**Kick-off: driverless pallet stacker**

A national health supply agency is tendering for trucks that move and stack pallets in its hospital stores at night, when few staff are on site. We will offer a driverless pallet stacker: a forklift of walk-behind size that finds its own way, and that a person on foot can take over by hand. Plan for 150 trucks a year.

**Work**
- Carry 1,400 kg, centred 600 mm from the fork heel.
- Pallet: 1,030 mm long, 980 mm wide, 131 mm high. Each side of a 94 mm central bearer is an entry 349 mm wide, open to the floor, with 116 mm clear height.
- Raise the fork tops to at least 2,600 mm, at 0.1 m/s or more when laden.
- Travel at 1.2 m/s laden, also on worn tyres.

**Buildings**
- Doorways are 2,450 mm high. Keep overall width within 1,150 mm, and length within 2,350 mm with the handle parked.
- Turn within a radius of 1,850 mm.
- The goods lifts allow 1,400 kg for the truck with its battery.
- Floors are concrete, mopped daily, within 1% of level.

**Energy**
- Run four hours between charges, with 15 full-height lifts an hour.
- Use the existing docks: 24 V, 60 A, contacts at the truck's side, centred 520 mm above the floor.
- A hoist must be able to lift the battery straight out, with nothing but its own plug disconnected.

**People**
- Meet ISO 3691-4. Detection of people must be safety-rated, and must find the standard's 200 mm lying test piece.
- The steering handle must withstand 400 N up or down and 250 N sideways at the grips.

**Upkeep**
- The agency's own fitters maintain the trucks with hand tools. Tyre wear must not cost the truck its grip.

Materials, processes and suppliers are open.

**Design reasoning**

**What the pallet and the doorway decide**

The pallet is open to the floor, so support legs can enter it together with the forks. Legs outside the pallet would need 980 mm between them plus two legs of 130 mm: 1,240 mm, against the 1,150 allowed. A counterbalanced truck at the 1,400 kg limit would have to keep its own centre of mass as far behind the front axle as the load lies ahead of it, merely to balance. With the front axle 200 mm behind the heel that is 800 mm, in a body at most 1,200 mm long. Legs under the forks win.

Each leg is S355 plate, 130 x 50.8 mm, inside a hollow fork 185 mm wide. The lowered fork top is at 86 mm, 30 mm under the deck. The forks measure 560 mm across.

A single mast stage reaching 2,600 mm would stand about 3,040 mm tall, because the carriage's upper rollers sit 444 mm above the fork top. A plunger lifting the carriage directly would need 2,514 mm of stroke, more than the doorway's height. So the mast has two stages, and chains double the plungers' travel: 1,419 mm of stroke gives 2,838 mm at the forks.

**Carrying 1,400 kg out in front**

Each fork is a 6.35 mm blade on two 19 mm bars. Half the load at 600 mm gives 6,870 N x 0.6 m = 4.1 kN m. With a section modulus of about 30,900 mm³ that is 133 MPa. Fork arms are proof-loaded to three times their rating, and S355 of this thickness would leave a margin of only 2.6. So the bars are S460, and with them the carriage plate, cheeks and ribs that take on their pressure: 440 / 133 = 3.3. Their welds need a procedure test of their own before release. The bars butt on a 25 mm carriage plate, with cheeks, ribs and a cross beam behind them.

The payload hangs 777 mm ahead of the cylinders. With the carriage's own weight the mast sees about 11.5 kN m. Rollers 450 mm apart pass this on at about 13 kN each. Rolled mast channel, 108 x 50.8 mm with 15.9 mm walls, then bends at 13,000 x 450 / 74,800 = 78 MPa. Each leg, even with half of truck and load on its wheels, bends at 13,000 x 781 / 55,900 = 182 MPa, against a yield of 335 for S355 this thick.

**Two plungers and two chains**

Two rods of 34.9 mm have 1,916 mm² together. They lift twice the payload and carriage plus the inner mast, about 32 kN, which takes 16.7 MPa; the relief valve is set at 21. A bought 3 kW pack delivers 7.2 l/min, so the forks rise at 2 x 120,000 / 1,916 = 125 mm/s. The stroke takes 2.7 of the tank's 5 litres.

The cylinders are plungers: the only sliding seal runs on the chromed rod, so the barrel is plain tube. A hose-burst valve sits in each foot. The leaf chain is 23.8 mm over its pins and runs in 26 mm sheave grooves, with a keeper 2 mm above it in case it goes slack.

**One wheel that drives and steers**

Two separately driven fixed wheels would need swivelling wheels in the leg tips, and there is no height for a swivel above a useful wheel under 116 mm. One driven, steered wheel at the rear lets the tips keep fixed tandem wheels of 85 mm.

Rolling resistance at 2% of 2,650 kg is 520 N, or 60 N m at the 230 mm wheel. A 1.5 kW motor of 5.3 N m through 21.5:1 gives 107 N m continuously and 323 at peak. Speed is 1.5 m/s on a new tyre and 1.37 at the 208 mm wear limit. The motor stands on the steering axis and lifts out with its pinion, so the gearbox stays shut.

Turning the wheel on the spot takes roughly 0.6 x 9,500 N x 22.5 mm = 128 N m. The steering gearmotor gives 195 through a 5:1 ring gear. A slewing ring carries the unit.

Two sprung castors steady the rear at about 1 kN each, which leaves the rest on the drive wheel. As the tyre wears, they would take over its load. Four 2.28 mm shims lie above each castor, and a fitter draws one out at each stage of wear.

**Seeing, and not tipping**

The navigation laser stands on a portal behind the mast. Its window begins at 2,115 mm. With the forks 70 mm up for travel, the mast reaches 2,102, so it stays below the beam. Higher forks put the mast in its view.

Corner scanners look out at 188 mm, under the 200 mm test piece. A foam bumper with 40 mm of travel backs them up, but only at a creep of 0.15 m/s, where stopping takes 8 + 15 + 10 = 33 mm.

Laden at full height, the truck starts to lean at about 0.05 g, because the load wheels are only 380 mm apart. Above 270 mm of fork height a safety module therefore allows 0.3 m/s, which is 0.007 g in the tightest turn. Two draw-wire encoders and a mast switch must agree on the height.

Slow travel doesn't help against a snagged pallet or a push from the side. Before release, legs and forks must therefore move outward in the pallet's entries, with the carriage and the foot of the mast laid out and calculated anew: with the load wheels 560 mm apart, the lean begins at 0.05 x 560 / 380 = 0.074 g. The forks then clear the pallet's outer bearers by only (47 + 349) - (280 + 92.5) = 23.5 mm, so driverless entry must be tried. Two things in that layout have to be worked out first. The legs, 76 mm high, would run under the inner mast's rails, which come down to 70 mm. And the forks' outer bars would stand 91 mm outside the cheeks that back them.

**Taking over by hand**

The tiller is a steel box-section arm on a low turret. At the end of its swing, 400 N at 776 mm puts 12.4 kN on a stop pin 25 mm from the pivot: 55 MPa of shear at each of the two lugs. The same 310 N m bends the turret's 25 mm spigot, bored to 15 mm, at 310,000 / 1,335 = 232 MPa, before the notch at its shoulder is counted. A gas spring returns the arm upright.

**A battery that lifts out past everything**

The 255 Ah battery stands between two bulkheads under a hinged lid. Hoses and leads pass beside it. Its plug hangs under the lid and is pulled by hand. Slots of 250 cm² low in the side plate and again in the lid carry off charging gas. The charging plate sits on the same side, 520 mm up, and stays dead until the truck has docked.

The carriage's data lead runs over a pulley at a radius of ten times its own diameter, and a sprung sleeve keeps it taut. The sensor head's leads climb inside the portal posts.

**Making 150 a year**

Frame and carriage are mostly laser-, plasma- or flame-cut plate, welded; holes that need accuracy are reamed, those of the sheave and pulley brackets after welding. Mast rails are sawn from stock. Shafts and pins are turned. The gear housing is sand-cast ductile iron and its upper case is milled aluminium; the two are reamed for dowels as a pair. Hood, apron, cheeks and bumper shell are vacuum-formed ABS, which needs one-sided tools, draft and even walls. The tiller head and grips are sintered PA12. Motors, bearings, chains, castors, power pack and all electronics but one lamp board are bought.

**Building and servicing it**

Weld and paint the frame with the outer mast. Fit wheels, castors and portal posts, then the drive unit, built on the bench and bolted up with four screws. Lower in the cylinders, then the inner mast with its carriage. Add hydraulics, controls and battery, then covers, tiller and sensor head. Afterwards two screws free the hood and open the motor bay.

**Check against the brief**

- Payload: calculated as above; forks and stability to be proof-tested.
- Sideways stability: **missed**. Laden at full height, the truck leans at 0.05 g, too little for a snagged pallet or a push from the side. Legs and forks must move outward, with carriage and mast foot laid out anew. Whether 0.074 g is then enough isn't shown: the forces of a snag and a push have to be worked out first.
- Pallet entry: met, 30 mm below the deck; with the legs further out, the 23.5 mm at the sides are to be tried.
- Fork height: met, 2,924 mm.
- Lifting speed: met by pump flow, 125 mm/s.
- Travel speed: met, 1.37 m/s on a worn tyre.
- Height: met, 2,194 mm at the laser's hood.
- Width: met, 1,037 mm over the side lamps.
- Length: met, 2,094 mm.
- Turning radius: met, 1,666 mm to the bumper corner.
- Mass: estimated at 1,250 kg; to be weighed.
- Floor slope: 1% plus the slow turn comes to 0.017 g of the 0.05, or of 0.074 with the legs further out; to be tested at full height.
- Mopped floors: grip and braking to be tested in the wet.
- Four hours: 24 V x 255 Ah x 0.8 gives 4.9 kWh, or 1.2 kW on average. The 15 lifts an hour take 15 x 23 s x 3 kW / 3,600 s = 0.3 kW of it; the draw of travel and electronics has to be added up, then tested.
- Dock: met, contacts 520 mm up.
- Battery exchange: met; the battery clears the frame after 790 mm of lift, then leaves sideways under the sensor head.
- Handle loads: only the stop and the spigot for up and down are calculated; the spigot's notch and a steel to suit it have to be settled before release, and both directions to be proof-tested.
- Tyre wear: met, 9.1 mm of shims for 11 mm of wear, with the castor springs taking the last 2.
- Upkeep with hand tools: to be tried out with the agency's fitters. The shims are reached from below, so the truck must be jacked up.
- Safety-rated detection: **missed**. The beam height is right, but the wells take a scanner 50 mm across, which is the size of a plain obstacle sensor. Rated scanners are 80 mm or more across. Nor does a safety-rated sensor look straight ahead of the forks: the truck's body hides that side from both scanners. The bumper corners must be enlarged, and such a sensor added, before the truck can meet ISO 3691-4. To be worked out are wells that hold a rated scanner with its beam still under 200 mm, and a place for the sensor ahead of the forks: a pallet comes within 45 mm of the carriage plate. A pallet on the forks will blind that sensor, so a laden truck leads with its bumper, and with its forks only to set down, at a creep in a marked-off zone.

The changes for these two misses are not in the model yet: it still has load wheels 380 mm apart with forks, carriage and mast foot to match, and the small bumper corners, and it lacks the safety-rated sensor ahead of the forks.

design.py (build123d, millimetres) builds the pieces and their assembly, and ends with product, the parts list, where each made piece names the folder of its shop programs. Part 1 of 6:

FILE: design.py
"""Autonomous pallet stacker, 1.4 t. x runs from the fork tips to the tiller; the flank box hangs at -y."""
import functools
import math
from math import cos, radians, sin, tan

from build123d import *


X, Y, Z = Vector(1, 0, 0), Vector(0, 1, 0), Vector(0, 0, 1)
T1_5, T1_9, T2_3, T3, T5, T6, T8, T10, T13, T19, T25, T38, T51 = 1.52, 1.9, 2.28, 3.04, 4.76, 6.35, 7.94, 9.53, 12.7, 19.05, 25.4, 38.1, 50.8  # stock plate
PITCH = {3: 0.5, 4: 0.7, 5: 0.8, 6: 1, 8: 1.25, 10: 1.5, 12: 1.75, 16: 1.5, 24: 1.5, 25: 1.5}  # from M16 on, fine threads
CLEAR = {3: 3.4, 4: 4.5, 5: 5.5, 6: 6.6, 8: 9, 10: 11, 12: 13.5, 16: 17.5}
CLINCH = {3: (4.2,), 4: (5.4, 7.9, 2), 5: (6.4, 8.7, 2), 6: (8.7, 11, 4)}  # self-clinching nuts and standoffs: hole, body and its height
RUBBER_FIT = 0.6  # oversize of rubber plugs and grommets
EDGE_BREAK = 0.3  # chamfer on the cut edges of the side plates and the flank lid, too small to draw

# Lift
FORK_LOW, LIFT, RAISED = 86, 2838, 127  # fork top when lowered, its travel, and how far it stands raised
STROKE, MAST_UP = LIFT / 2, RAISED / 2

# Frame
HALF, GROUND, FRAME_TOP, SIDE_FRONT, SIDE_TOE, SIDE_REAR = 400, 30, 876, 135, 107, 568
INSIDE, SIDES = HALF - T10, (-1, 1)
TRACK, LEG_W, LEG_Z, LEG_TIP = 190, 130, 25, -815  # legs under the forks
FLOOR_FRONT, FLOOR_TOP = 195, LEG_Z + T51 + T13
FRONT_WALL, REAR_WALL = 248.5, 455  # the battery bay
BAY = REAR_WALL + T8  # where the motor bay begins
SKIRT_HALF, SKIRT_REAR, SKIRT_TOP, SKIRT_R, SKIRT_CORNER, SKIRT_SWEEP = 366, 890, 190, 1000, 110, 13
SKIRT_INSIDE, WING, WING_TOP, SKIRT_HIGH_TO = SKIRT_HALF - T6, (556, 636), 890, 700
HOSE_Z, LEAD_Z, MAST_LEAD_Z, LEAD_HOLE, WALL_HOLE = 480, 600, 800, 24, 36  # ways through the walls; each lets an M12 plug of 15 pass beside its other leads
MAST_LEAD_Y, MAST_LEAD_OUT, CHARGE_LEAD_Z, RISER_Y, RISER_CLIPS = -340, 770, 680, -90, (300, 600)
CLIP_BORE, CLIP_REACH, CLIP_UP, CLIP_FOOT = 12, 14, 7.5, 2  # cable clips
INLET_X, INLET_Z, INLET_SLOT, OUTLET_SLOT = (310, 400), 300, (80, 10, 20, 16), (90, 8, 18, 36)  # the battery's air slots: length, width, pitch and count

# Idle wheels
BOGIE_X, BOGIE_Z, BOGIE_SPAN, BOGIE_PIN, LOAD_WHEEL, LOAD_WHEEL_W = -674, 50, 57, 25, 85, 60
SLOT_HALF, SLOT_W, ROCKER_HALF, ROCKER_H, ROCKER_GAP, AXLE_D, AXLE_END = 104, 83, 102, 48, 62, 20, 16
BOGIE_SCREW_Y, BOGIE_GROOVE = (SLOT_W + LEG_W) / 4, 22
CASTOR_X, CASTOR_Y, CASTOR_H, CASTOR_D, CASTOR_TRAIL, CASTOR_PLATE = 572, 255, 160, 125, 38, 6
CASTOR_SHIMS = 4  # one is drawn out from over each castor for every 2.3 that the drive tyre wears; 2 more after the last, at 208 across, the tyre is renewed
SHELF_Z = CASTOR_H + CASTOR_SHIMS * T2_3
CASTOR_HOLES = [(x, y) for x in (-52.5, 52.5) for y in (-40, 40)]
CASTOR_AXLE, CASTOR_CROWN, CASTOR_ARM_H, CASTOR_PIVOT, CASTOR_SPRING_X, CASTOR_STOP_X, CASTOR_SWING = CASTOR_D / 2 - CASTOR_H, -24.95, 28, 75, 45, 40, 3

# Mast
MAST_FRONT, RAIL_DEEP, RAIL_WIDE, RAIL_WALL, RAIL_FOOT, BEAM_TOP = 83, 107.95, 50.8, 15.875, 70, 2030  # both stages are rolled mast channel
MAST_REAR, MAST_X = MAST_FRONT + RAIL_DEEP, MAST_FRONT + RAIL_DEEP / 2
ROLLER_D, ROLLER_W, ROLLER_SEAT, ROLLER_REACH, STUD, STUD_L = 75.8, 20, 14.6, 37.3, 24, 16.8
SHIM, SIDE_PLAY = 1, 0.3  # the shims behind each roller are chosen to leave this play
ROLLER_ROOM = SHIM + ROLLER_REACH + SIDE_PLAY
MAST_ROLLERS, CARRIAGE_ROLLERS = (110, 560), (120, 530)
INNER_Y = INSIDE - RAIL_WALL - ROLLER_ROOM  # the back of an inner rail
TIE_Z, TIE_X, TIE_H, TIE_ARM_X, CROSS_PLATE_Z = 1912, 254, 101.6, 110, (673, 780)
RAIL_TOP = TIE_Z + TIE_H
SHEAVE_X, SHEAVE_Z, CHAIN_R, CHAIN_T, CHAIN_Y, LEAD_Y, SHEAVE_GAP, SHEAVE_PIN = 162, 1960, 50, 12, 205, -132, 38, 25
SHEAVE_GROOVE = 26  # leaf chain LH0846 is 23.8 over its pins, and ISO 4347 asks for 25 or more between the rims
KEEPER_GAP, KEEPER_HALF = 2, 40  # a slack chain can rise this far, and the sheave's rims are 9 high
LEAD_T, LEAD_R, PULLEY_X, PULLEY_RIM, PULLEY_GROOVE, PULLEY_FLARE = 8, 80, 160, 85, 4.5, 15  # the carriage's lead bends at ten diameters
PULLEY_Z, TAKE_UP_X, LEAD_GLAND_X = BEAM_TOP - PULLEY_RIM - 3, 211, 92  # the mast cap keeps the lead in the groove
CHAIN_LUG_Z, ENCODER_Y, TIE_MID, TIE_GLAND_Y = 300, -70, 223, 10
FORK_WIRE_Y, FORK_ENCODER_H, SWITCH_Y, SWITCH_Z, SWITCH_GAP = -160, 100, -40, 180, 5  # the mast switch sees the low tie only while the forks are under 270
TAKE_UP, TAKE_UP_HEAD, TAKE_UP_WIRE, TAKE_UP_COIL, TAKE_UP_FITTED, TAKE_UP_FREE = (-10, 50), 16, 2, 24, 110, 155  # the tensioner of the carriage's lead
GUARD_FRONT, GUARD_Z, GUARD_SCREW_X, GUARD_SCREWS = 204, (880, 1898), 218, (929, 1125, 1177, 1305, 1480, 1860)

# Lift cylinders, of the plunger type: oil fills the barrel, and the only sliding seal runs on the chromed rod
RAM_X, RAM_Y, BARREL_D, BARREL_WALL, ROD_D = 222, 358, 50.8, 4.76, 34.925
BARREL_BORE = BARREL_D - 2 * BARREL_WALL
FOOT_H, PORT_Z, BARREL_TOP, NECK_D, NECK_H, NECK_SOCKET, GLAND_THREAD, GLAND_IN, GLAND_H, SEAL_RING = 80, 45, 1945, 60, 50, 10, 48, 20, 44, 1.5
GLAND_Z = BARREL_TOP - NECK_SOCKET + NECK_H - GLAND_IN
PISTON_H, PISTON_FLOOR, PISTON_D, PISTON_FLAT, ROD_BEVEL, ROD_LEAD, RELIEF_BAR = 92, 20, 40.8, 19, 4, 30, 210
PORT_SPOT, PORT_FACE, VALVE_L, BLEED_Z, BLEED_SPOT, BLEED_FACE = 25, 21.9, 44, 18, 12, 29  # spot faces, and how far they lie from the axis
SEAL_D, SEAL_Z, SEAL_H, GLAND_RELIEF, NECK_MOUTH = 43, (25, 32), 6, 45.6, 50
PISTON_Z = GLAND_Z - STROKE - PISTON_H
ROD_END = PISTON_Z + PISTON_FLOOR
WELD_BEVEL, WELD_LAND = 30, 0.8  # barrel and foot are both bevelled, and the foot's spigot backs the root
WELD_RISE = (BARREL_WALL - WELD_LAND) * tan(radians(WELD_BEVEL))

# Carriage, in its lowest place
HEEL, FORK_L, FORK_W, FORK_DEEP, FORK_TAPER, FORK_TIP_W = 45, 1150, 185, 60, 150, 80
FORK_Y, HEEL_BEAM_H, HEEL_RIB_X = (560 - FORK_W) / 2, 101.6, 100
CARRIAGE_BACK, CARRIAGE_TOP, CARRIAGE_HALF, CARRIAGE_WIDE, CARRIAGE_WIDE_TOP = HEEL + T25, 526, 320, 385, 340
CHEEK_Y = INNER_Y - RAIL_WALL - ROLLER_ROOM  # outer face of a roller cheek
BUFFER_Y, BUFFER_Z, BUFFER_T, CAMERA_Z, CAMERA_HOLES, READER_HOLES = 345, (125, 295), 43, 488, (-80, 80), (-38, 38)
PALLET_SWITCH_Z, READER_X = 56, HEEL + 10
PIPE_D, PIPE_WALL = 6.35, 1.2  # it guards a tip sensor's lead
PALLET_L, PALLET_W, PALLET_H, PALLET_DECK = 1030, 980, 131, 15

# Drive unit, about the steering axis
STEER_X, WHEEL_D, WHEEL_W, AXLE_Z, SHAFT_Y = 640, 230, 90, 115, 90
SPUR_M, PINION_TEETH, SPUR_TEETH, BEVEL_M, BEVEL_TEETH, CROWN_TEETH, BEVEL_FACE = 2, 17, 73, 2.5, 12, 60, 20
STEER_M, STEER_TEETH, RING_TEETH, BACKLASH = 2.5, 20, 100, 0.15
STEER_Y = -STEER_M * (STEER_TEETH + RING_TEETH) / 2
SPLIT_Z, CASE_ROOF, CASE_TOP, CASE_HALF, CASE_REACH, CASE_BOSS, CASE_END_Y, CASE_END_R = 244, 271, 277, 86, 173, 60, 60, 150
CASE_POCKETS = [(0, 68), (SHAFT_Y, 77)]
CASE_BOLTS, CASE_DOWELS = [(s * x, y) for x, y in ((72, 136), (73, 36), (50, -61)) for s in (-1, 1)], [(-77, 4), (77, 4)]
END_BOLTS, END_BOLT_GRIP = [(side * 38, 163) for side in SIDES], 8  # they keep the oil joint shut behind the spur wheel, where the drive wheel's load pries at it
END_SPOT, END_SPOT_OUT, END_SPOT_H = 40, 15, 6  # their spot faces run out at the deck's edge
DOWEL, CUP_FIT, BALL_FIT = 4, 0.05, 0.025  # the seats of taper roller cups and ball bearings are this much tight
RIM_Y, RIM_D, REGISTER_D, CARRIER_PCD, CARTRIDGE_D, CARTRIDGE_PCD, CARTRIDGE_Z = 57, 190, 160, 174, 56, 68, 196
SHAFT_BEARINGS, HUB_BEARINGS, WHEEL_PCD, WHEEL_SEAT, WHEEL_DISC = (209.25, 230), (22.25, 37.75), 86, -20, 13  # backs of the outer rings
SLEW_Z, SLEW_H, SLEW_D, SLEW_BORE, SLEW_INNER_PCD, SLEW_OUTER_PCD = 293, 25, 210, 90, 112, 187
PLATE_Z = SLEW_Z + SLEW_H
PLATE_TOP, PLATE_HALF = PLATE_Z + T19, 357
PLATE_BOLTS = [(x, y) for x in (495, 665) for y in (-339, 339)]
MOTOR_D, MOTOR_TOP, BRAKE_H, BRAKE_PCD, STEER_MOTOR_PCD = 160, 560, 57, 112, 100
MOTOR_PCD, SLEW_PILOT, PILOT_PLAY, PINION_HOLE, MESH_SHIM = 140, 170, 0.05, 42, 0.5  # a shim behind each bevel gear sets its mounting distance
SHAFT_SPLINE, HUB_SPLINE, HUB_SPLINE_FROM = (6, 16, 20, 4), (1, 28), 77  # ISO 14: count, minor, major, width; involute: module, teeth
STEER_LOCK, LOCK_PIN, LOCK_PIN_L, LOCK_REACH = 95, 20, 75, 125  # the gear case meets a pin 5 degrees past the controller's limit
PLATE_CLIP = (748, 135)  # it holds the tiller's leads over the gear case's sweep
GEAR_SEAT, ANGLE_AT, ANGLE_PCD, ANGLE_FLANGE, ANGLE_H = 60, 72, 72, 6, 60  # the steering encoder

# Tiller
TURRET_X, TURRET_R, TURRET_Z, TURRET_TOP, TURRET_ROUND, TURRET_FLOOR = 818, 56, 344, 420, 22, 352
SWIVEL_LOW, SWIVEL_TOP, SWIVEL_D, SWIVEL_PCD, SENSOR_PCD, SPIGOT_END = 299, 343, 58, 72, 48, 289
SPIGOT_BORE, SPIGOT_MOUTH, SENSOR_T = 15, 20, 11
GUIDE_BORE, GUIDE_WALL, GUIDE_FLANGE, GUIDE_BEND, GUIDE_Z, GUIDE_BACK, GUIDE_END = 12, 1.2, 3, 22, 274, 46, 50  # the tube for the tiller's leads
SWIVEL_STOP_R, SWIVEL_STOP_DEEP, BUSH_D, BUSH_FLANGE, BUSH_LIP, BUSH_L = 43, 13, 28, 35, 1.5, 16.5
PIVOT_X, PIVOT_Z, PIVOT_D, STOP_PIN, STOP_R, STOP_ANGLE, SWING = 6, 396, 16, 12, 25, -50, 75
PIN_SCREW_Y, PITCH_HOLES, PITCH_T = 44, [(-18, -7), (-18, 7)], 10
ARM_LEAN, ARM_OFFSET, ARM_W, ARM_D, ARM_WALL, ARM_R, ARM_FROM, ARM_TO = 2.4, 30, 63.5, 50.8, 2.5, 12, 44, 538
SPRING_TOP, YOKE_SCREWS, YOKE_SPIGOT, YOKE_WALL, YOKE_DRAFT = 215, (498, 523), 55, 5, 1.5
GRIP_BORE, GRIP_PLAY, GRIP_FLAT, GRIP_SCREW_DOWN = 16, 0.4, 6.5, 8
THROTTLE_W, THROTTLE_HUB, THROTTLE_SWING, BELLY_TRAVEL = 32, 36, 30, 6
HEAD_LEAN, HEAD_T, HEAD_WALL, HORN_Y, HORN_TOP, GRIP_H, GRIP_D, COLUMN_W, COLUMN_T, COLUMN_TOP = 5, 52, 2.5, 186, 205, 238, 32, 90, 62, 266
YOKE_LINE = [(32, -70), (32, -30), (32, -5), (35, 18), (60, 50), (115, 80), (175, 108), (204, 145), (208, 190), (208, 230), (205, 256), (186, 266), (167, 256),
             (164, 230), (164, 190), (156, 156), (118, 148), (70, 146), (24, 146)]
HEAD_SEAM = [(0, 84), (30, 84), (60, 106), (130, 128), (138, 170), (142, HORN_TOP), (250, HORN_TOP)]

# Hood: each row is its side profile at one half-width
HOOD_WALL, HOOD_FRONT, HOOD_BOTTOM, HOOD_HALF, HOOD_SLOPE = 3.8, 560, 245, 365, 4
HOOD_ROWS = [  # y, top, x at the shoulder, at the brow, at the waist, at the knee, at the shin, height of the step, x of the nose
    (0, 950, 724, 760, 752, 754, 755, 340, 874),
    (50, 950, 724, 760, 752, 754, 755, 340, 873),
    (100, 950, 724, 760, 753, 755, 756, 340, 869),
    (150, 950, 723, 759, 756, 761, 762, 341, 863),
    (195, 950, 721, 757, 763, 766, 772, 344, 855),
    (230, 949, 717, 754, 769, 769, 780, 346, 848),
    (262, 937, 711, 748, 773, 771, 790, 349, 840),
    (295, 934, 703, 740, 773, 773, 798, 354, 830),
    (325, 931, 692, 728, 765, 774, 796, 360, 812),
    (350, 926, 675, 711, 747, 768, 777, 364, 783),
    (364, 921, 660, 696, 731, 750, 751, 364, 756),
    (378, 914, 642, 678, 710, 721, 722, 364, 726),
]
DISH_X, DISH_Y, DISH_Z, DISH_W, DISH_H = 729, 138, 834, 108, 76  # the two hollows for the controls
GAUGE_Y, GAUGE_D, GAUGE_UP, KEY_Y, BUTTON_HOLE = -120, 52, 0.13, -172, 22.5
NOTCH_HALF, NOTCH_TOP, HOOD_SCREW_X, HOOD_SCREW_Y, HOOD_RAIL_X = 62, 380, 586, 130, 563
HORN_X, HORN_HALF = 820, 97  # the apron's horns; the hood is cut away under them, so that it lifts off
RAIL_SCREWS = [(590, 838), (590, 868)]

# Apron, cheeks and bumper
APRON_WALL, APRON_FRONT, APRON_BOTTOM, APRON_SCREW_Z, APRON_SCREWS = 2.95, 764, 154, 165, (-150, 0, 150)
APRON_ROWS = [(0, 348), (45, 348), (80, 348), (106, 346), (122, 318), (150, 290), (190, 274), (230, 268), (265, 268), (295, 268), (322, 268), (342, 268), (355, 268), (362, 268), (365, 268)]  # y, top
CHEEK_WALL, CHEEK_H, TRIM_GAP = 3.5, 30, 0.3
CHEEK_LINE = [  # x and z at the rim, x and z where the flat face begins
    (580, 30, 590, 40), (580, 70, 590, 76), (580, 250, 590, 250), (580, 480, 590, 480), (580, 700, 590, 700), (576, 810, 588, 805), (570, 885, 586, 865), (572, 926, 588, 896),
    (606, 931, 604, 899), (646, 926, 618, 892), (664, 876, 629, 852), (694, 792, 648, 778), (732, 665, 676, 655), (756, 505, 696, 500), (762, 290, 702, 290), (762, 80, 702, 86),
    (762, 30, 702, 40), (725, 30, 680, 40), (670, 30, 646, 40), (615, 30, 612, 40)]
CHEEK_SCREWS = [(611, 750), (665, 152)]
BUMPER_FRONT, BUMPER_Z, SHELL_H, BUMPER_WALL, BUMPER_ROUND = 720, 118, 60, 3.15, 8
BUMPER_TOP = BUMPER_Z + SHELL_H + BUMPER_WALL
EDGE_FRONT, EDGE_T, EDGE_H, EDGE_RAIL = 612, 60, 60, 19  # the foam lies outside the line below, on a rail that stands on the carrier
BUMPER_LINE = [(575, -358), (875, -480, 95), (940, 0, 1160), (875, 480, 95), (575, 358)]
SCANNER_X, SCANNER_Y, SCANNER_TURN, SCANNER_SPAN, BUMPER_STUDS = 820, 393, -26, 34, [(866, -330), (896, -150), (896, 150), (866, 330)]
SCANNER_PILLAR, SCANNER_BEAM, SCANNER_H = 35, 32, 70  # the scanners stand in wells, and look out 188 over the floor: under the 200 of a lying person (ISO 3691-4)
EDGE_DENTS, EDGE_DENT = (-246, -102, 102, 246), (92, 14, 34, 3)  # hollows in the foam's face: width, from and to what height, and depth

# Battery and its lid
BATTERY, BATTERY_X, CELL, POLE_PITCH = (194, 650, 640), 355.7, (61, 158), 100  # three by four BS cells 3 PzB
PLUG_W, PLUG_H, PLUG_L, PLUG_NOSE, PLUG_POLES, SOCKET_WALL = 83, 33, 70, 30, (-23, 23), 3.5  # battery plug to DIN 43589
LID_FRONT, LID_REAR, LID_HALF, LID_TOP, LID_PIVOT_Z = 262, 552, 396, 938, 920

# Sensor portal
POST_FRONT, POST_DEEP, POST_WIDE, POST_WALL, POST_Z, PORTAL_TOP = 482, 88.9, 38.1, 6.35, 370, 1950
POST_X, POST_LEAD_Z, LAMP_Z, LAMP_TILT = POST_FRONT + POST_DEEP / 2, 720, 1885, 25
POST_BOLTS, BOX_BOLTS = [[(POST_X + x, z) for x in (-18, 18) for z in heights] for heights in ((420, 830), (1720, 1915))]
HEAD_FRONT, HEAD_REAR, HEAD_Z, HEAD_LEAD_Z = 440, 612, 1680, 1800
COVER_SCREW_X, COVER_SCREW_Y, STOP_Y, STOP_Z, EYE_Z = 600, 300, 300, 1740, 1760  # the back of the sensor head
STAND_H, STAND_W, STAND_X, LIDAR_H, SHADE_PCD, LIDAR_PCD, BEACON_Y, AERIAL_Y = 110, 150, 515, 116, 130, 70, 250, (-330, -200)
SHADE_H, STAND_TOP = 130, PORTAL_TOP + STAND_H
STAND_SCREWS = [(STAND_X + x, y) for x in (-50, 50) for y in (-96, 96)]
PANEL_AT, PANEL_YAW, PANEL_TILT, PANEL_W, PANEL_H, PANEL_D, PANEL_WALL, PANEL_DRAFT = (730, -286, 1448), 11, 19, 256, 204, 62, 3, 1
SCREEN_W, SCREEN_H, SCREEN_UP, ARM_SCREWS = 154, 90, 12, (1400, 1500)
SCREEN_HOLES, BACK_HOLES = [(x, SCREEN_UP + y) for x in (-70, 70) for y in (-64, 64)], [(x, SCREEN_UP + y) for x in (-37.5, 37.5) for y in (-37.5, 37.5)]  # VESA 75
RESET_AT, SELECTOR_AT = (106, -45), (106, -5)

# Flank box and what the bays hold
FLANK_X, FLANK_Z, FLANK_L, FLANK_H, FLANK_D = 311, 492, 338, 305, 50 + T1_5
FLANK_STUDS = [(FLANK_X + x, FLANK_Z + z) for x in (-155, 155) for z in (-138, 138)]
BOARD_AT, BOARD_L, BOARD_W, BOARD_T, BOARD_UP = (-110, 1870), 110, 80, 1.6, 12  # in the sensor head
SUPPLY_TERMINAL, INPUT_TERMINAL, LOAD_TERMINALS = (-48, -10), (-34, -33), [(x, 33) for x in (-30, -10, 10, 30)]
BOARD_HOLES = [(x, y) for x in (-50, 50) for y in (-35, 35)]
FLANK_LEAD, CHARGER_AT = (420, LEAD_Z), (380, 520)
HEAT_PLATE_SCREWS = [(y, z) for y in (-318, 106) for z in (454, 813)]
PACK_X, PACK_Y, PACK_Z, PACK_BOLTS = 545, 240, 567, (-40, 40)  # hydraulic power pack
UNITS = {  # bought electrics: length, width, height, screw, cooling ribs, power studs, sockets, and the middle of the foot on what carries it
    "Traction controller": (180, 140, 70, 5, 9, 5, 7, (-235, 690)),
    "Pump controller": (150, 110, 60, 5, 7, 4, 6, (-95, 635)),
    "Steering controller": (110, 92, 40, 5, 4, 2, 5, (12, 610)),
    "Battery connector": (86, 100, 44, 5, 0, 2, 0, (-108, 780)),
    "Fuse holder": (90, 40, 36, 5, 0, 2, 1, (-30, 770)),
    "Main contactor": (90, 56, 66, 5, 0, 2, 1, (40, 770)),
    "Second contactor": (90, 56, 66, 5, 0, 2, 1, (92, 630)),
    "Steering fuse": (80, 36, 36, 5, 0, 2, 0, (-80, 495)),
    "Safety module": (90, 160, 50, 5, 0, 0, 17, (-215, 510)),
    "Charge relay": (80, 44, 50, 5, 0, 2, 1, (100, 740)),
    "DC converter": (190, 98, 38, 4, 7, 2, 2, (235, FLANK_Z)),
    "Navigation computer": (230, 140, 64, 4, 10, 0, 8, (520, -190)),
    "Safety controller": (150, 110, 80, 4, 0, 6, 6, (520, 30)),
    "Network switch": (130, 90, 36, 4, 0, 0, 5, (520, 200)),
    "Horn": (70, 46, 36, 4, 0, 0, 2, (520, 320)),
    "Carriage junction": (100, 110, 30, 5, 0, 0, 6, (-60, 400)),
}
UNIT_FOOT, SOCKET_ROW = 4, 9


# ---------------------------------------------------------------- drawing aids

def at(x, y, z, up=Z, along=None):
    """The place of a piece whose z axis points along up."""
    return Location(Plane((x, y, z), x_dir=along or (X if abs(up.X) < 0.9 else Y), z_dir=up))


def circle_of(count, diameter, start=0):
    return [(diameter / 2 * cos(radians(start + 360 * k / count)), diameter / 2 * sin(radians(start + 360 * k / count))) for k in range(count)]


def both_sides(rows):
    return [(-row[0], *row[1:]) for row in rows[::-1] if row[0]] + list(rows)


def outline(corners):
    """A flat face from its corners; a third number rounds that corner."""
    ends = []
    for before, here, after in zip([corners[-1], *corners], corners, [*corners[1:], corners[0]]):
        p = Vector(*here[:2])
        a, b = (Vector(*before[:2]) - p).normalized(), (Vector(*after[:2]) - p).normalized()
        r, half = here[2] if len(here) > 2 else 0, radians(a.get_angle(b)) / 2
        ends.append((p + a * r / tan(half), p + (a + b).normalized() * r * (1 / sin(half) - 1), p + b * r / tan(half)) if r else (p,))
    edges = []
    for here, after in zip(ends, [*ends[1:], ends[0]]):
        edges += [Edge.make_three_point_arc(*here)] if len(here) > 1 else []
        edges += [Edge.make_line(here[-1], after[0])] if (here[-1] - after[0]).length > 1e-6 else []
    face = Face(Wire(edges))
    return face if face.normal_at().Z > 0 else -face


def oblong(x0, x1, y0, y1, r=0):
    return [(x0, y0, r), (x1, y0, r), (x1, y1, r), (x0, y1, r)]


def beside(line, gap):
    """A run of corners moved to its left by gap; the radii follow."""
    out = []
    for k, here in enumerate(line):
        ways = [(Vector(*b[:2]) - Vector(*a[:2])).normalized() for a, b in zip(line[max(k - 1, 0):], line[max(k, 1):k + 2])]
        left = Z.cross(ways[0] + ways[-1]).normalized()
        p = Vector(*here[:2]) + left * gap / left.dot(Z.cross(ways[0]))
        out.append((p.X, p.Y, here[2] - math.copysign(1, ways[0].cross(ways[-1]).Z) * gap) if len(here) > 2 else (p.X, p.Y))
    return out


def folded(line, t):
    """The section of bent sheet: one face runs along line, and the metal lies to its left."""
    return [*line, *beside(line, t)[::-1]]


def slab(plane, corners, start, end, mode=Mode.ADD):
    """Extrudes an outline on plane from start to end along its normal."""
    extrude(plane.offset(start) * outline(corners), amount=end - start, dir=plane.z_dir, mode=mode)


def block(x0, x1, y0, y1, z0, z1, mode=Mode.ADD):
    with Locations((x0, y0, z0)):
        Box(x1 - x0, y1 - y0, z1 - z0, align=Align.MIN, mode=mode)


def rod(d, spots, way, length, mode=Mode.ADD):
    with Locations(*[at(*spot, way) for spot in spots]):
        Cylinder(d / 2, length, align=(Align.CENTER, Align.CENTER, Align.MIN), mode=mode)


def drill(d, spots, way, depth):
    rod(d, spots, way, depth, Mode.SUBTRACT)


def tap_blind(d, spots, way, depth):
    drill(d, spots, way, depth)
    drill(round(d - PITCH[d], 1), spots, way, depth + 3 * PITCH[d])


def countersink(d, spots, way, depth):
    """Clearance holes for countersunk screws of size d."""
    drill(CLEAR[d], spots, way, depth)
    with Locations(*[at(*spot, way) for spot in spots]):
        Cone(1.12 * d, 0.12 * d, d, align=(Align.CENTER, Align.CENTER, Align.MIN), mode=Mode.SUBTRACT)


def spin(corners, plane=Plane.XZ, mode=Mode.ADD):
    """Revolves a half section, given as radius and height."""
    revolve(plane * outline(corners), Axis(plane.origin, plane.y_dir), mode=mode)


def turned(outside, inside=(), lead=0.5):
    """Revolves steps of (diameter, from, to), outside and inside; every edge that stands out gets a lead-in, except beside a narrow groove."""
    bore = inside or [(0, outside[0][1], outside[-1][2])]
    ring = [(d / 2, z) for d, *span in outside for z in span] + [(d / 2, z) for d, *span in bore[::-1] for z in span[::-1]]
    corners = []
    for before, here, after in zip([ring[-1], *ring], ring, [*ring[1:], ring[0]]):
        p, a, b = Vector(*here), Vector(*before) - Vector(*here), Vector(*after) - Vector(*here)
        if here[0] and b.cross(a).Z > 0 and min(a.length, b.length) > 2.2 * lead > 0:
            corners += [tuple(p + way.normalized() * lead)[:2] for way in (a, b)]
        else:
            corners.append(here)
    spin(corners)


def air_slots(plane, spots, slot, depth):
    """A row of slots about each spot; slot is their length, width, pitch and count."""
    length, width, pitch, count = slot
    with BuildSketch(plane) as slots, Locations(*spots), GridLocations(1, pitch, 1, count):
        SlotOverall(length, width)
    extrude(slots.sketch, amount=depth, both=True, mode=Mode.SUBTRACT)


def tray(length, width, height, t, r):
    """A sheet with its four sides folded up, and open corners."""
    for plane, span, other in ((Plane.XZ, length / 2, width / 2), (Plane.YZ, width / 2, length / 2)):
        slab(plane, folded([(-span, height), (-span, 0, r + t), (span, 0, r + t), (span, height)], t), r + 1.5 * t - other, other - r - 1.5 * t)


def involute(module, teeth, radius, shift=0, backlash=BACKLASH):
    """Half the angle that a tooth fills at a radius."""
    pressure, base = radians(20), module * teeth / 2 * cos(radians(20))
    roll = math.acos(min(base / radius, 1))
    return (math.pi / 2 + 2 * shift * tan(pressure) - backlash / module) / teeth + tan(pressure) - pressure - tan(roll) + roll


def cut_teeth(module, teeth, start, end, backlash=BACKLASH, mode=Mode.INTERSECT):
    """Trims a blank to involute teeth, the first along x."""
    pitch = module * teeth / 2
    root, tip = pitch - 1.25 * module, pitch + module
    foot = max(pitch * cos(radians(20)), root + 0.3 * module)
    flank = [(r, involute(module, teeth, r, backlash=backlash)) for r in (foot, (foot + tip) / 2, tip)]
    toe = (root, flank[0][1] + 0.2 * module / root)
    edges = []
    for k in range(teeth):
        def spot(r, angle, side=1):
            return Vector(r * cos(2 * math.pi * k / teeth + side * angle), r * sin(2 * math.pi * k / teeth + side * angle), start)
        for side in (-1, 1):
            edges += [Edge.make_line(spot(*toe, side), spot(*flank[0], side)), Edge.make_three_point_arc(*[spot(*p, side) for p in flank])]
        edges += [Edge.make_line(spot(*flank[2], -1), spot(*flank[2])), Edge.make_line(spot(*toe), spot(root, 2 * math.pi / teeth - toe[1]))]
    extrude(Face(Wire(edges)), amount=end - start, dir=Z, mode=mode)


def bevel_teeth(teeth, mate, shift, start):
    """Straight bevel teeth whose pitch cone has its apex at the origin and opens toward +z."""
    cone, far = math.atan2(teeth, mate), BEVEL_M * math.hypot(teeth, mate) / 2
    virtual = teeth / cos(cone)
    pitch = BEVEL_M * virtual / 2
    flank = [(r, involute(BEVEL_M, virtual, r, shift, 0.25)) for r in (pitch + BEVEL_M * (shift + h) for h in (-1.6, -0.9, -0.4, 0.1, 0.55, 1))]
    section = [Vector(far * sin(cone), r * sin(a) * side, far * cos(cone)) + Vector(cos(cone), 0, -sin(cone)) * (r * cos(a) - pitch) for side in (1, -1) for r, a in flank[::side]]
    tooth = Solid.make_loft([Wire.make_polygon([p * k for p in section]) for k in (1 - BEVEL_FACE / far, 1)], ruled=True)
    add([tooth.rotate(Axis.Z, start + 360 * k / teeth) for k in range(teeth)])


def eased(points, steps, closed=False):
    """Points on the smooth curve that hugs a polygon of any dimension."""
    ends = [points[-1], *points, *points[:2]] if closed else [[2 * a - b for a, b in zip(*points[:2])], *points, [2 * b - a for a, b in zip(*points[-2:])]]
    out = []
    for k in range((len(ends) - 3) * steps + (not closed)):
        i = min(k // steps, len(ends) - 4)
        t = k / steps - i
        weights = ((1 - t) ** 3, 3 * t**3 - 6 * t * t + 4, -3 * t**3 + 3 * t * t + 3 * t + 1, t**3)
        out.append(tuple(sum(w * v for w, v in zip(weights, column)) / 6 for column in zip(*ends[i:i + 4])))
    return out


def under(net, depth):
    """The solid below and in front of the surface that lies depth under a net of side profiles."""
    wires = []
    for i, line in enumerate(net):
        before, after = net[max(i - 1, 0)], net[min(i + 1, len(net) - 1)]
        sunk = [p + (after[j] - before[j]).cross(line[min(j + 1, len(line) - 1)] - line[max(j - 1, 0)]).normalized() * depth for j, p in enumerate(line)]
        if i in (0, len(net) - 1):
            sunk = [Vector(p.X, sunk[-1].Y, p.Z) for p in sunk]
        corner = Vector(sunk[0].X - 3 * depth, sunk[0].Y, sunk[-1].Z - 3 * depth)
        wires.append(Wire([Edge.make_spline(sunk, parameters=list(range(len(sunk)))), Edge.make_line(sunk[-1], corner), Edge.make_line(corner, sunk[0])]))
    return Solid.make_loft(wires)


def skin(net, wall, low, high):
    """A formed sheet of even wall under the net, trimmed square between two corners."""
    return (under(net, 0) & Solid.make_box(*(b - a for a, b in zip(low, high)), Plane(low))) - under(net, wall)


def stacked(rings):
    """A smooth solid through closed rings of points."""
    return Solid.make_loft([Wire([Edge.make_spline(ring, periodic=True, parameters=list(range(len(ring) + 1)))]) for ring in rings])


# ---------------------------------------------------------------- standard parts

def hexagon(flats, z0, z1, mode=Mode.ADD):
    slab(Plane.XY, circle_of(6, flats / cos(radians(30))), z0, z1, mode)


@functools.cache
def cap_screw(d, length):
    head, key = {3: (5.5, 2.5), 4: (7, 3), 5: (8.5, 4), 6: (10, 5), 8: (13, 6), 10: (16, 8), 12: (18, 10)}[d]
    with BuildPart() as screw:
        spin([(0, -length), (0.4 * d, -length), (d / 2, 0.1 * d - length), (d / 2, 0), (head / 2, 0), (head / 2, 0.9 * d), (head / 2 - 0.1 * d, d), (0, d)])
        hexagon(key, 0.45 * d, d, Mode.SUBTRACT)
    return screw.part


@functools.cache
def button_screw(d, length):
    head, key = {4: (7.6, 2.5), 5: (9.5, 3), 6: (10.5, 4), 8: (14, 5)}[d]
    with BuildPart() as screw:
        spin([(0, -length), (0.4 * d, -length), (d / 2, 0.1 * d - length), (d / 2, 0), (head / 2, 0), (head / 2, 0.1 * d), (0.36 * head, 0.4 * d), (0.23 * head, 0.55 * d), (0, 0.55 * d)])
        hexagon(key, 0.2 * d, d, Mode.SUBTRACT)
    return screw.part


@functools.cache
def sunk_screw(d, length):
    with BuildPart() as screw:
        spin([(0, -length), (0.4 * d, -length), (d / 2, 0.1 * d - length), (d / 2, -0.62 * d), (1.12 * d, 0), (0, 0)])
        hexagon({4: 2.5, 5: 3, 6: 4, 8: 5, 10: 6}[d], -0.4 * d, 0, Mode.SUBTRACT)
    return screw.part


@functools.cache
def set_screw(d, length):
    with BuildPart() as screw:
        spin([(0, -length), (0.4 * d, -length), (d / 2, 0.1 * d - length), (d / 2, 0), (0, 0)])
        hexagon(d / 2, -d / 2, 0, Mode.SUBTRACT)
    return screw.part


@functools.cache
def tapping_screw(length):
    with BuildPart() as screw:
        spin([(0, -length), (0.4, -length), (2.1, 3.36 - length), (2.1, 0), (4, 0), (4, 2), (2.6, 3.5), (0, 3.5)])
        for a, b in ((2, 0.5), (0.5, 2)):
            block(-a, a, -b, b, 1.5, 3.5, Mode.SUBTRACT)
    return screw.part


@functools.cache
def nut(d, flats, height):
    with BuildPart() as part:
        hexagon(flats, 0, height)
        drill(d, [(0, 0, 0)], Z, height)
    return part.part


@functools.cache
def ring(bore, outer, width):
    with BuildPart() as part:
        turned([(outer, 0, width)], [(bore, 0, width)], min(0.3, width / 8))
    return part.part


@functools.cache
def dowel(d, length):
    with BuildPart() as pin:
        turned([(d, 0, length)], lead=min(d, length) / 10)
    return pin.part


@functools.cache
def pillar(d, length, stud):
    """A hexagon standoff with a stud below and a tapped hole above."""
    with BuildPart() as part:
        hexagon({3: 5.5, 5: 8, 6: 10}[d], 0, length)
        rod(d, [(0, 0, 0)], -Z, stud)
        drill(d, [(0, 0, length)], -Z, min(2.5 * d, length - 2))
    return part.part


@functools.cache
def clinch_nut(d):
    shank, body, height = CLINCH[d]
    with BuildPart() as part:
        turned([(shank, -0.9, 0), (body, 0, height)], [(d, -0.9, height)], 0)
    return part.part


@functools.cache
def flanged(bore, outer, length, flange, lip):
    """A bush or grommet; its flange stands on z = 0, and its sleeve points to -z."""
    with BuildPart() as part:
        turned([(outer, lip - length, 0), (flange, 0, lip)], [(bore, lip - length, lip)], 0.3)
    return part.part


def grommet(hole, wall):
    return flanged(hole - 3, hole + RUBBER_FIT, wall + 2, hole + 6, 2)


def cable_clip():
    with BuildPart() as clip:  # its screw lies on the z axis, and the leads run along y
        slab(Plane.XY, oblong(-6, CLIP_REACH, -6, 6, 2), 0, CLIP_FOOT)
        rod(2 * CLIP_UP - 0.4, [(CLIP_REACH, -6, CLIP_UP)], Y, 12)
        drill(CLIP_BORE, [(CLIP_REACH, -6, CLIP_UP)], Y, 12)
        drill(CLEAR[5], [(0, 0, 0)], Z, CLIP_FOOT)
    return clip.part


def spring_pin(d, length, wall=1.5):
    with BuildPart() as pin:  # ISO 8752, sprung into its hole
        turned([(d, 0, length)], [(d - 2 * wall, 0, length)])
        block(0, d, -0.5, 0.5, 0, length, Mode.SUBTRACT)
    return pin.part


CIRCLIP_15, CIRCLIP_25 = (14.3, 1, 3.6, 2.2, 1.7, 3.4, 3.3), (23.9, 1.2, 4.4, 3, 2, 4, 4.2)


@functools.cache
def circlip(groove, t, lug, back, hole, wide, gap):
    """DIN 471, sprung into its groove."""
    inner, across = groove / 2, gap / 2 + wide / 2
    with BuildPart() as clip:
        with BuildSketch() as flat:
            with Locations((0, 0.2 * back)):
                Circle(inner + 0.8 * back)
            with Locations((-across, -0.6 * inner), (across, -0.6 * inner)):
                Rectangle(wide, inner + lug, align=(Align.CENTER, Align.MAX))
            Circle(inner + lug, mode=Mode.INTERSECT)
            Circle(inner, mode=Mode.SUBTRACT)
            Rectangle(gap, inner + 2 * lug, align=(Align.CENTER, Align.MAX), mode=Mode.SUBTRACT)
            fillet(flat.vertices(), 0.15 * back)
            down = math.sqrt((inner + lug - hole) ** 2 - across**2)
            with Locations((-across, -down), (across, -down)):
                Circle(hole / 2, mode=Mode.SUBTRACT)
        extrude(amount=t)
    return clip.part


def bore_circlip(groove=65, t=2, lug=7.3, back=5.5, hole=2.5, gap=8.1):
    """DIN 472, sprung into its groove."""
    outer = groove / 2
    reach, across = outer - lug + hole, gap / 2 + hole
    turn = math.asin(across / reach)
    with BuildPart() as clip:
        with BuildSketch() as flat:
            Circle(outer + back)
            with Locations((0, -0.2 * back)):
                Circle(outer - 0.8 * back, mode=Mode.SUBTRACT)
            with Locations(Rot(0, 0, math.degrees(turn))), Locations((-gap / 4, -outer)):
                Rectangle(2 * hole + gap / 2, 2 * lug)
            mirror(about=Plane.YZ)
            Circle(outer, mode=Mode.INTERSECT)
            Rectangle(gap, 2 * outer, align=(Align.CENTER, Align.MAX), mode=Mode.SUBTRACT)
            fillet(flat.vertices(), 0.2 * back)
            with Locations(*[(side * across, -reach * cos(turn)) for side in SIDES]):
                Circle(hole / 2, mode=Mode.SUBTRACT)
        extrude(amount=t)
    return clip.part


def key_shape(width, length, start, end, z, mode=Mode.ADD):
    """A round-ended key or its seat, from start to end along x, with its middle at height z."""
    slab(Plane.YZ, oblong(-width / 2, width / 2, z - length / 2, z + length / 2, width / 2), start, end, mode)


def key(width, height, length):
    with BuildPart() as part:
        with BuildSketch():
            SlotOverall(length, width)
        extrude(amount=height)
        chamfer(part.faces().filter_by(Axis.Z).edges(), 0.3)
    return part.part


def key_at(floor, z):
    return at(floor, 0, z, X, Z)


@functools.cache
def lip_seal(bore, outer, width):
    with BuildPart() as seal:
        spin([(bore / 2, 0), (outer / 2, 0), (outer / 2, width), (outer / 2 - 1.5, width), (outer / 2 - 1.5, 2), (bore / 2 + 1.5, 2), (bore / 2 + 1.5, width), (bore / 2, width)])
    return seal.part


def o_ring(bore, cord):
    with BuildPart() as seal:
        Torus((bore + cord) / 2, cord / 2)
    return seal.part


def taper_cup(bore, outer, width, cone, cup, corner, roller, count, angle, lean, apex, middle):
    """Outer ring of a taper roller bearing; its back lies on z = 0."""
    slope = tan(radians(angle))
    with BuildPart() as part:
        spin([(0.04 - apex * slope, 0), (outer / 2, 0, corner), (outer / 2, cup), (0.04 + (cup - apex) * slope, cup)])
    return part.part


def taper_cone(bore, outer, width, cone, cup, corner, roller, count, angle, lean, apex, middle):
    """Its inner ring, with the rollers and their cage."""
    half, long, low, high = radians(angle - lean), 0.68 * cone, width - 0.87 * cone, width - 0.19 * cone
    small, large = [(z - apex) * tan(radians(lean) - half) + 0.05 for z in (low, high)]
    cage, flare = (bore + outer) / 4 + 0.2 * roller, 0.41 * cone * tan(radians(lean))
    with BuildPart() as part:
        with Locations((0, 0, (low + high) / 2)):
            Cone(cage - flare, cage + flare, 0.82 * cone)
            Cone(cage - flare - 0.12 * roller, cage + flare - 0.12 * roller, 0.82 * cone, mode=Mode.SUBTRACT)
        with Locations(*[Rot(0, 0, 360 * k / count) * Pos(0, 0, apex) * Rot(0, lean, 0) * Pos(0, 0, middle) for k in range(count)]):
            Cone((middle - long / 2) * tan(half), (middle + long / 2) * tan(half), long)
        spin([(bore / 2, width - cone), (small + 0.12 * roller, width - cone), (small + 0.12 * roller, low), (small, low), (large, high), (large + 0.35 * roller, high),
              (large + 0.35 * roller, width), (bore / 2, width, corner)])
    return part.part


BEARING_30204 = (20, 47, 15.25, 14, 12, 1, 6.3, 14, 13.134, 11.067, -77.809, 87.262)
BEARING_30207 = (35, 72, 18.25, 17, 15, 1.5, 8.7, 17, 13.856, 11.931, -117.359, 129.395)


# ---------------------------------------------------------------- frame

def unit_holes(name):
    """Where the two screws of a bought electric unit go, on what carries it."""
    length, *_, (a, b) = UNITS[name]
    return [(a, b + side * (length / 2 - 8)) for side in (-1, 1)]


def side_plate():
    slab(Plane.XZ, [(SIDE_TOE, GROUND, 5), (SIDE_REAR, GROUND, 5), (SIDE_REAR, FRAME_TOP, 5), (SIDE_FRONT, FRAME_TOP), (SIDE_FRONT, 76, 5), (SIDE_TOE, 76)], -T10 / 2, T10 / 2)
    side_holes(12, [(183, 77), (445, 107), (151, 724)])  # holes for the welding jig
    side_holes(CLEAR[6], POST_BOLTS)
    side_holes(LEAD_HOLE, [(POST_X, POST_LEAD_Z)])


def side_holes(d, spots):
    drill(d, [(x, -T10 / 2, z) for x, z in spots], Y, T10)


def make_box_side_plate():
    with BuildPart() as plate:
        side_plate()
        side_holes(LEAD_HOLE, [FLANK_LEAD])
        side_holes(5, FLANK_STUDS)
        side_holes(4, unit_holes("DC converter"))
    return plate.part


def make_charger_side_plate():
    with BuildPart() as plate:
        side_plate()
        side_holes(WALL_HOLE, [CHARGER_AT])
        air_slots(Plane.XZ, [(x, INLET_Z) for x in INLET_X], INLET_SLOT, T10)  # 250 cm2 of inlet for the battery
        side_holes(6, [(CHARGER_AT[0] + x, CHARGER_AT[1]) for x in (-60, 60)])
    return plate.part


FORK_ENCODER_HOLES, SWITCH_HOLES = (-48, 48), (-20, 20)


def make_leg():
    with BuildPart() as leg:
        half = LEG_W / 2
        slab(Plane.XY, [(LEG_TIP, -half, 30), (REAR_WALL, -half), (REAR_WALL, half), (LEG_TIP, half, 30)], 0, T51)
        slab(Plane.XY, oblong(BOGIE_X - SLOT_HALF, BOGIE_X + SLOT_HALF, -SLOT_W / 2, SLOT_W / 2), 0, T51, Mode.SUBTRACT)
        drill(BOGIE_PIN, [(BOGIE_X, -half, BOGIE_Z - LEG_Z)], Y, LEG_W)
        drill(8, [(BOGIE_X, BOGIE_SCREW_Y, T51)], -Z, T51 / 2)
        tap_blind(5, [(MAST_X, y, T51) for y in FORK_ENCODER_HOLES], -Z, 11)
    return leg.part


def make_floor_plate():
    with BuildPart() as plate:
        block(FLOOR_FRONT, REAR_WALL, -INSIDE, INSIDE, 0, T13)
        drill(CLEAR[12], [(RAM_X, y, 0) for y in (-RAM_Y, RAM_Y)], Z, T13)
        drill(LEAD_HOLE, [(TIE_MID, RISER_Y, 0)], Z, T13)
    return plate.part


def make_battery_stop():
    with BuildPart() as stop:
        slab(Plane.XZ, [(-80, 0), (80, 0), (60, 60, 10), (-60, 60, 10)], -T13 / 2, T13 / 2)
    return stop.part


BAY_LEADS = [(-RAM_Y, HOSE_Z), (RAM_Y, HOSE_Z), (-RAM_Y, LEAD_Z), (-RAM_Y, MAST_LEAD_OUT), (RAM_Y, CHARGE_LEAD_Z)]  # all pass beside the battery, which lifts out


def make_front_bulkhead():
    with BuildPart() as wall:
        block(0, T8, -INSIDE, INSIDE, FLOOR_TOP, FRAME_TOP - T19)
        drill(WALL_HOLE, [(0, y, z) for y, z in [(-RAM_Y, FLOOR_TOP + PORT_Z), (RAM_Y, FLOOR_TOP + PORT_Z), (MAST_LEAD_Y, MAST_LEAD_Z)]], X, T8)
        drill(5, [(0, SWITCH_Y + y, SWITCH_Z) for y in SWITCH_HOLES] + [(0, RISER_Y - CLIP_REACH, z) for z in RISER_CLIPS], X, T8)
    return wall.part


def plug_outline(grown, middle=(0, 0)):
    """The battery plug's section, grown all round."""
    (a, b), wide, high = middle, PLUG_W / 2 + grown, PLUG_H / 2 + grown
    return oblong(a - wide, a + wide, b - high, b + high, 4 + grown)


SOCKET_WINDOW = plug_outline(SOCKET_WALL + 0.5, UNITS["Battery connector"][-1])


def make_rear_bulkhead():
    with BuildPart() as wall:
        top = LID_TOP - 4  # it rises into the lid, and keeps the battery's gas from the contactors
        slab(Plane.YZ, [(-INSIDE, GROUND), (INSIDE, GROUND), (INSIDE, top, 5), (-INSIDE, top, 5)], 0, T8)
        slab(Plane.YZ, SOCKET_WINDOW, 0, T8, Mode.SUBTRACT)
        drill(WALL_HOLE, [(0, y, z) for y, z in BAY_LEADS], X, T8)
        drill(6, [(0, y, z) for y, z in HEAT_PLATE_SCREWS], X, T8)
        countersink(10, [(0, PACK_Y + y, PACK_Z) for y in PACK_BOLTS], X, T8)
    return wall.part


def skirt_line(front=BAY):
    """The plan of the frame's rear end, outside."""
    apex = SKIRT_REAR + SKIRT_R * (1 / cos(radians(SKIRT_SWEEP)) - 1)
    corner = apex - SKIRT_HALF * tan(radians(SKIRT_SWEEP))
    return [(front, -SKIRT_HALF), (corner, -SKIRT_HALF, SKIRT_CORNER), (apex, 0, SKIRT_R), (corner, SKIRT_HALF, SKIRT_CORNER), (front, SKIRT_HALF)]


def skirt_at(y, out=0):
    """The point of that plan at y, moved out along its normal, and the normal."""
    sweep, (_, (corner, _, _), (apex, _, _), *_) = radians(SKIRT_SWEEP), skirt_line()
    centre = Vector(corner - SKIRT_CORNER * tan(math.pi / 4 - sweep / 2), SKIRT_HALF - SKIRT_CORNER)
    if abs(y) < SKIRT_R * sin(sweep):
        turn = math.asin(abs(y) / SKIRT_R)
        x = SKIRT_REAR - SKIRT_R * (1 - cos(turn))
    elif abs(y) < centre.Y + SKIRT_CORNER * sin(sweep):
        turn, x = sweep, apex - abs(y) * tan(sweep)
    else:
        turn = math.asin((abs(y) - centre.Y) / SKIRT_CORNER)
        x = centre.X + SKIRT_CORNER * cos(turn)
    normal = Vector(cos(turn), math.copysign(sin(turn), y))
    return Vector(x, y) + normal * out, normal


SKIRT_LEAD_Y, SKIRT_LEAD_Z = 253, BUMPER_Z + 20

def make_skirt():
    with BuildPart() as skirt:
        slab(Plane.XY, folded(skirt_line(), T6), GROUND, WING_TOP)
        side = [(BAY, GROUND), (1000, GROUND), (1000, SKIRT_TOP), (SKIRT_HIGH_TO, SKIRT_TOP, 10), (SKIRT_HIGH_TO, PLATE_Z, 10), (WING[1], PLATE_Z, 10), (WING[1], WING_TOP - 40, 20),
                (WING[1] - 25, WING_TOP, 10), (WING[0], WING_TOP, 5), (WING[0], PLATE_Z, 10), (BAY, PLATE_Z)]
        slab(Plane.XZ, side, -HALF, HALF, Mode.INTERSECT)
        drill(6, [(x, -HALF, z) for x, z in CHEEK_SCREWS], Y, 2 * HALF)
        drill(CLEAR[6], [(x, -HALF, z) for x, z in RAIL_SCREWS], Y, 2 * HALF)
        for d, y, z in [(5, y, APRON_SCREW_Z) for y in APRON_SCREWS] + [(LEAD_HOLE, y, SKIRT_LEAD_Z) for y in (-SKIRT_LEAD_Y, SKIRT_LEAD_Y)]:
            spot, normal = skirt_at(y, 1)
            drill(d, [spot + Z * z], -normal, T6 + 2)
    return skirt.part


def make_castor_shelf():
    with BuildPart() as shelf:
        slab(Plane.XY, [(BAY, 195), (645, 195, 12), (645, SKIRT_INSIDE), (BAY, SKIRT_INSIDE)], -T13 / 2, T13 / 2)
        drill(10, [(CASTOR_X + x, CASTOR_Y + y, -T13 / 2) for x, y in CASTOR_HOLES], Z, T13)
    return shelf.part


LEDGE_W = 38.1


def make_ledge():
    with BuildPart() as bar:
        block(472, 688, SKIRT_INSIDE - LEDGE_W, SKIRT_INSIDE, -T19 / 2, T19 / 2)
        drill(10, [(x, y, -T19 / 2) for x, y in PLATE_BOLTS if y > 0], Z, T19)
    return bar.part


def make_rocker():
    with BuildPart() as plate:
        block(-ROCKER_HALF, ROCKER_HALF, -T10 / 2, T10 / 2, -ROCKER_H / 2, ROCKER_H / 2)
        drill(BOGIE_PIN, [(0, -T10 / 2, 0)], Y, T10)
        drill(AXLE_END, [(x, -T10 / 2, LOAD_WHEEL / 2 - BOGIE_Z) for x in (-BOGIE_SPAN, BOGIE_SPAN)], Y, T10)
    return plate.part


def make_bogie_pin():
    with BuildPart() as pin:  # a set screw in the leg enters its groove
        d, low, high = BOGIE_PIN - 0.06, BOGIE_SCREW_Y - 4.5, BOGIE_SCREW_Y + 4.5
        turned([(d, -LEG_W / 2, low), (BOGIE_GROOVE, low, high), (d, high, LEG_W / 2)], lead=1)
    return pin.part


def make_wheel_axle():
    with BuildPart() as axle:
        half = ROCKER_GAP / 2
        turned([(AXLE_END + 0.04, -half - 9, -half), (AXLE_D, -half, half), (AXLE_END + 0.04, half, half + 9)])
    return axle.part


def make_load_wheel():
    with BuildPart() as wheel:
        turned([(LOAD_WHEEL, -LOAD_WHEEL_W / 2, LOAD_WHEEL_W / 2)], [(28.1, -LOAD_WHEEL_W / 2, -20), (34.1, -20, 20), (28.1, 20, LOAD_WHEEL_W / 2)], 0)
        fillet(wheel.edges().filter_by(GeomType.CIRCLE).sort_by(SortBy.RADIUS)[-2:], 4)
    return wheel.part


def make_load_wheel_core():
    with BuildPart() as core:
        turned([(28, -ROCKER_GAP / 2, -19.95), (34, -19.95, 19.95), (28, 19.95, ROCKER_GAP / 2)], [(AXLE_D, -ROCKER_GAP / 2, ROCKER_GAP / 2)], 0)
    return core.part


CASTOR_PLAN = oblong(-67.5, 67.5, -55, 55, 10)


def make_castor_shim():
    with BuildPart() as shim:  # with the castor's screws slack, it is drawn out backward by its tab
        slab(Plane.XY, CASTOR_PLAN, 0, T2_3)
        slab(Plane.XY, oblong(50, 98, -16, 16, 10), 0, T2_3)
        drill(16, [(83, 0, 0)], Z, T2_3)
        for x, y in CASTOR_HOLES[2:]:
            slab(Plane.XY, oblong(-80, x + CLEAR[10] / 2, y - CLEAR[10] / 2, y + CLEAR[10] / 2, CLEAR[10] / 2), 0, T2_3, Mode.SUBTRACT)
    return shim.part


def make_castor_plate():
    with BuildPart() as plate:
        slab(Plane.XY, CASTOR_PLAN, -CASTOR_PLATE, 0)
        drill(CLEAR[10], [(x, y, 0) for x, y in CASTOR_HOLES], -Z, CASTOR_PLATE)
        turned([(40, -29, -25), (24, -25, -19), (76, -19, -CASTOR_PLATE)], lead=0)
    return plate.part


def make_castor_fork():
    with BuildPart() as fork:
        low, front = CASTOR_AXLE - CASTOR_ARM_H / 2, CASTOR_PIVOT + 15
        slab(Plane.XZ, [(-36, -19.05), (front, -19.05), (front, low, 12), (CASTOR_STOP_X - 12, low, 12), (0, CASTOR_CROWN - 8), (-36, CASTOR_CROWN - 4)], -31.5, 31.5)
        block(-40, front, -26.7, 26.7, low, CASTOR_CROWN, Mode.SUBTRACT)
        drill(24.1, [(0, 0, 0)], -Z, 30)
        rod(12, [(x, -31.5, CASTOR_AXLE) for x in (CASTOR_PIVOT, CASTOR_STOP_X)], Y, 63)
    return fork.part


def make_castor_arm():
    with BuildPart() as arm:  # its wide hole meets the fork's second pin at both ends of the swing
        low, top, half, rise = CASTOR_AXLE - CASTOR_ARM_H / 2, CASTOR_AXLE + CASTOR_ARM_H / 2, 26.5, (CASTOR_PIVOT - CASTOR_STOP_X) * radians(CASTOR_SWING)
        slab(Plane.XZ, oblong(-CASTOR_TRAIL - 14, CASTOR_PIVOT + 13, low, top, 12), -half, half)
        block(-CASTOR_D, CASTOR_SPRING_X - 17, -22, 22, low, top, Mode.SUBTRACT)
        rod(15, [(-CASTOR_TRAIL, -half, CASTOR_AXLE)], Y, 2 * half)
        drill(12.1, [(CASTOR_PIVOT, -half, CASTOR_AXLE)], Y, 2 * half)
        drill(12.04 + rise, [(CASTOR_STOP_X, -half, CASTOR_AXLE - rise / 2)], Y, 2 * half)
    return arm.part


CASTOR_SEAT = CASTOR_AXLE + CASTOR_ARM_H / 2


def make_castor_spring():
    with BuildPart() as spring:  # die spring 32 x 76, 219 N/mm: 1 kN at the wheel
        turned([(32, 0, CASTOR_CROWN - CASTOR_SEAT)], [(16, 0, CASTOR_CROWN - CASTOR_SEAT)], 0)
    return spring.part


def make_castor_wheel():
    with BuildPart() as wheel:
        turned([(34, -21.9, -20), (CASTOR_D, -20, 20), (34, 20, 21.9)], [(15.1, -21.9, 21.9)], 0)
        fillet(wheel.edges().filter_by(GeomType.CIRCLE).sort_by(SortBy.RADIUS)[-2:], 5)
    return wheel.part


# ---------------------------------------------------------------- mast

def channel(top):
    """Mast channel; its back lies on y = 0, and it opens toward +y."""
    block(-RAIL_DEEP / 2, RAIL_DEEP / 2, 0, RAIL_WIDE, RAIL_FOOT, top)
    block(RAIL_WALL - RAIL_DEEP / 2, RAIL_DEEP / 2 - RAIL_WALL, RAIL_WALL, RAIL_WIDE, RAIL_FOOT, top, Mode.SUBTRACT)


def make_outer_rail():
    with BuildPart() as rail:
        channel(RAIL_TOP)
    return rail.part


def make_inner_rail():
    with BuildPart() as rail:  # the roller studs end flush with the inside of its web
        channel(BEAM_TOP)
        drill(STUD, [(0, 0, z) for z in MAST_ROLLERS], Y, RAIL_WALL)
    return rail.part
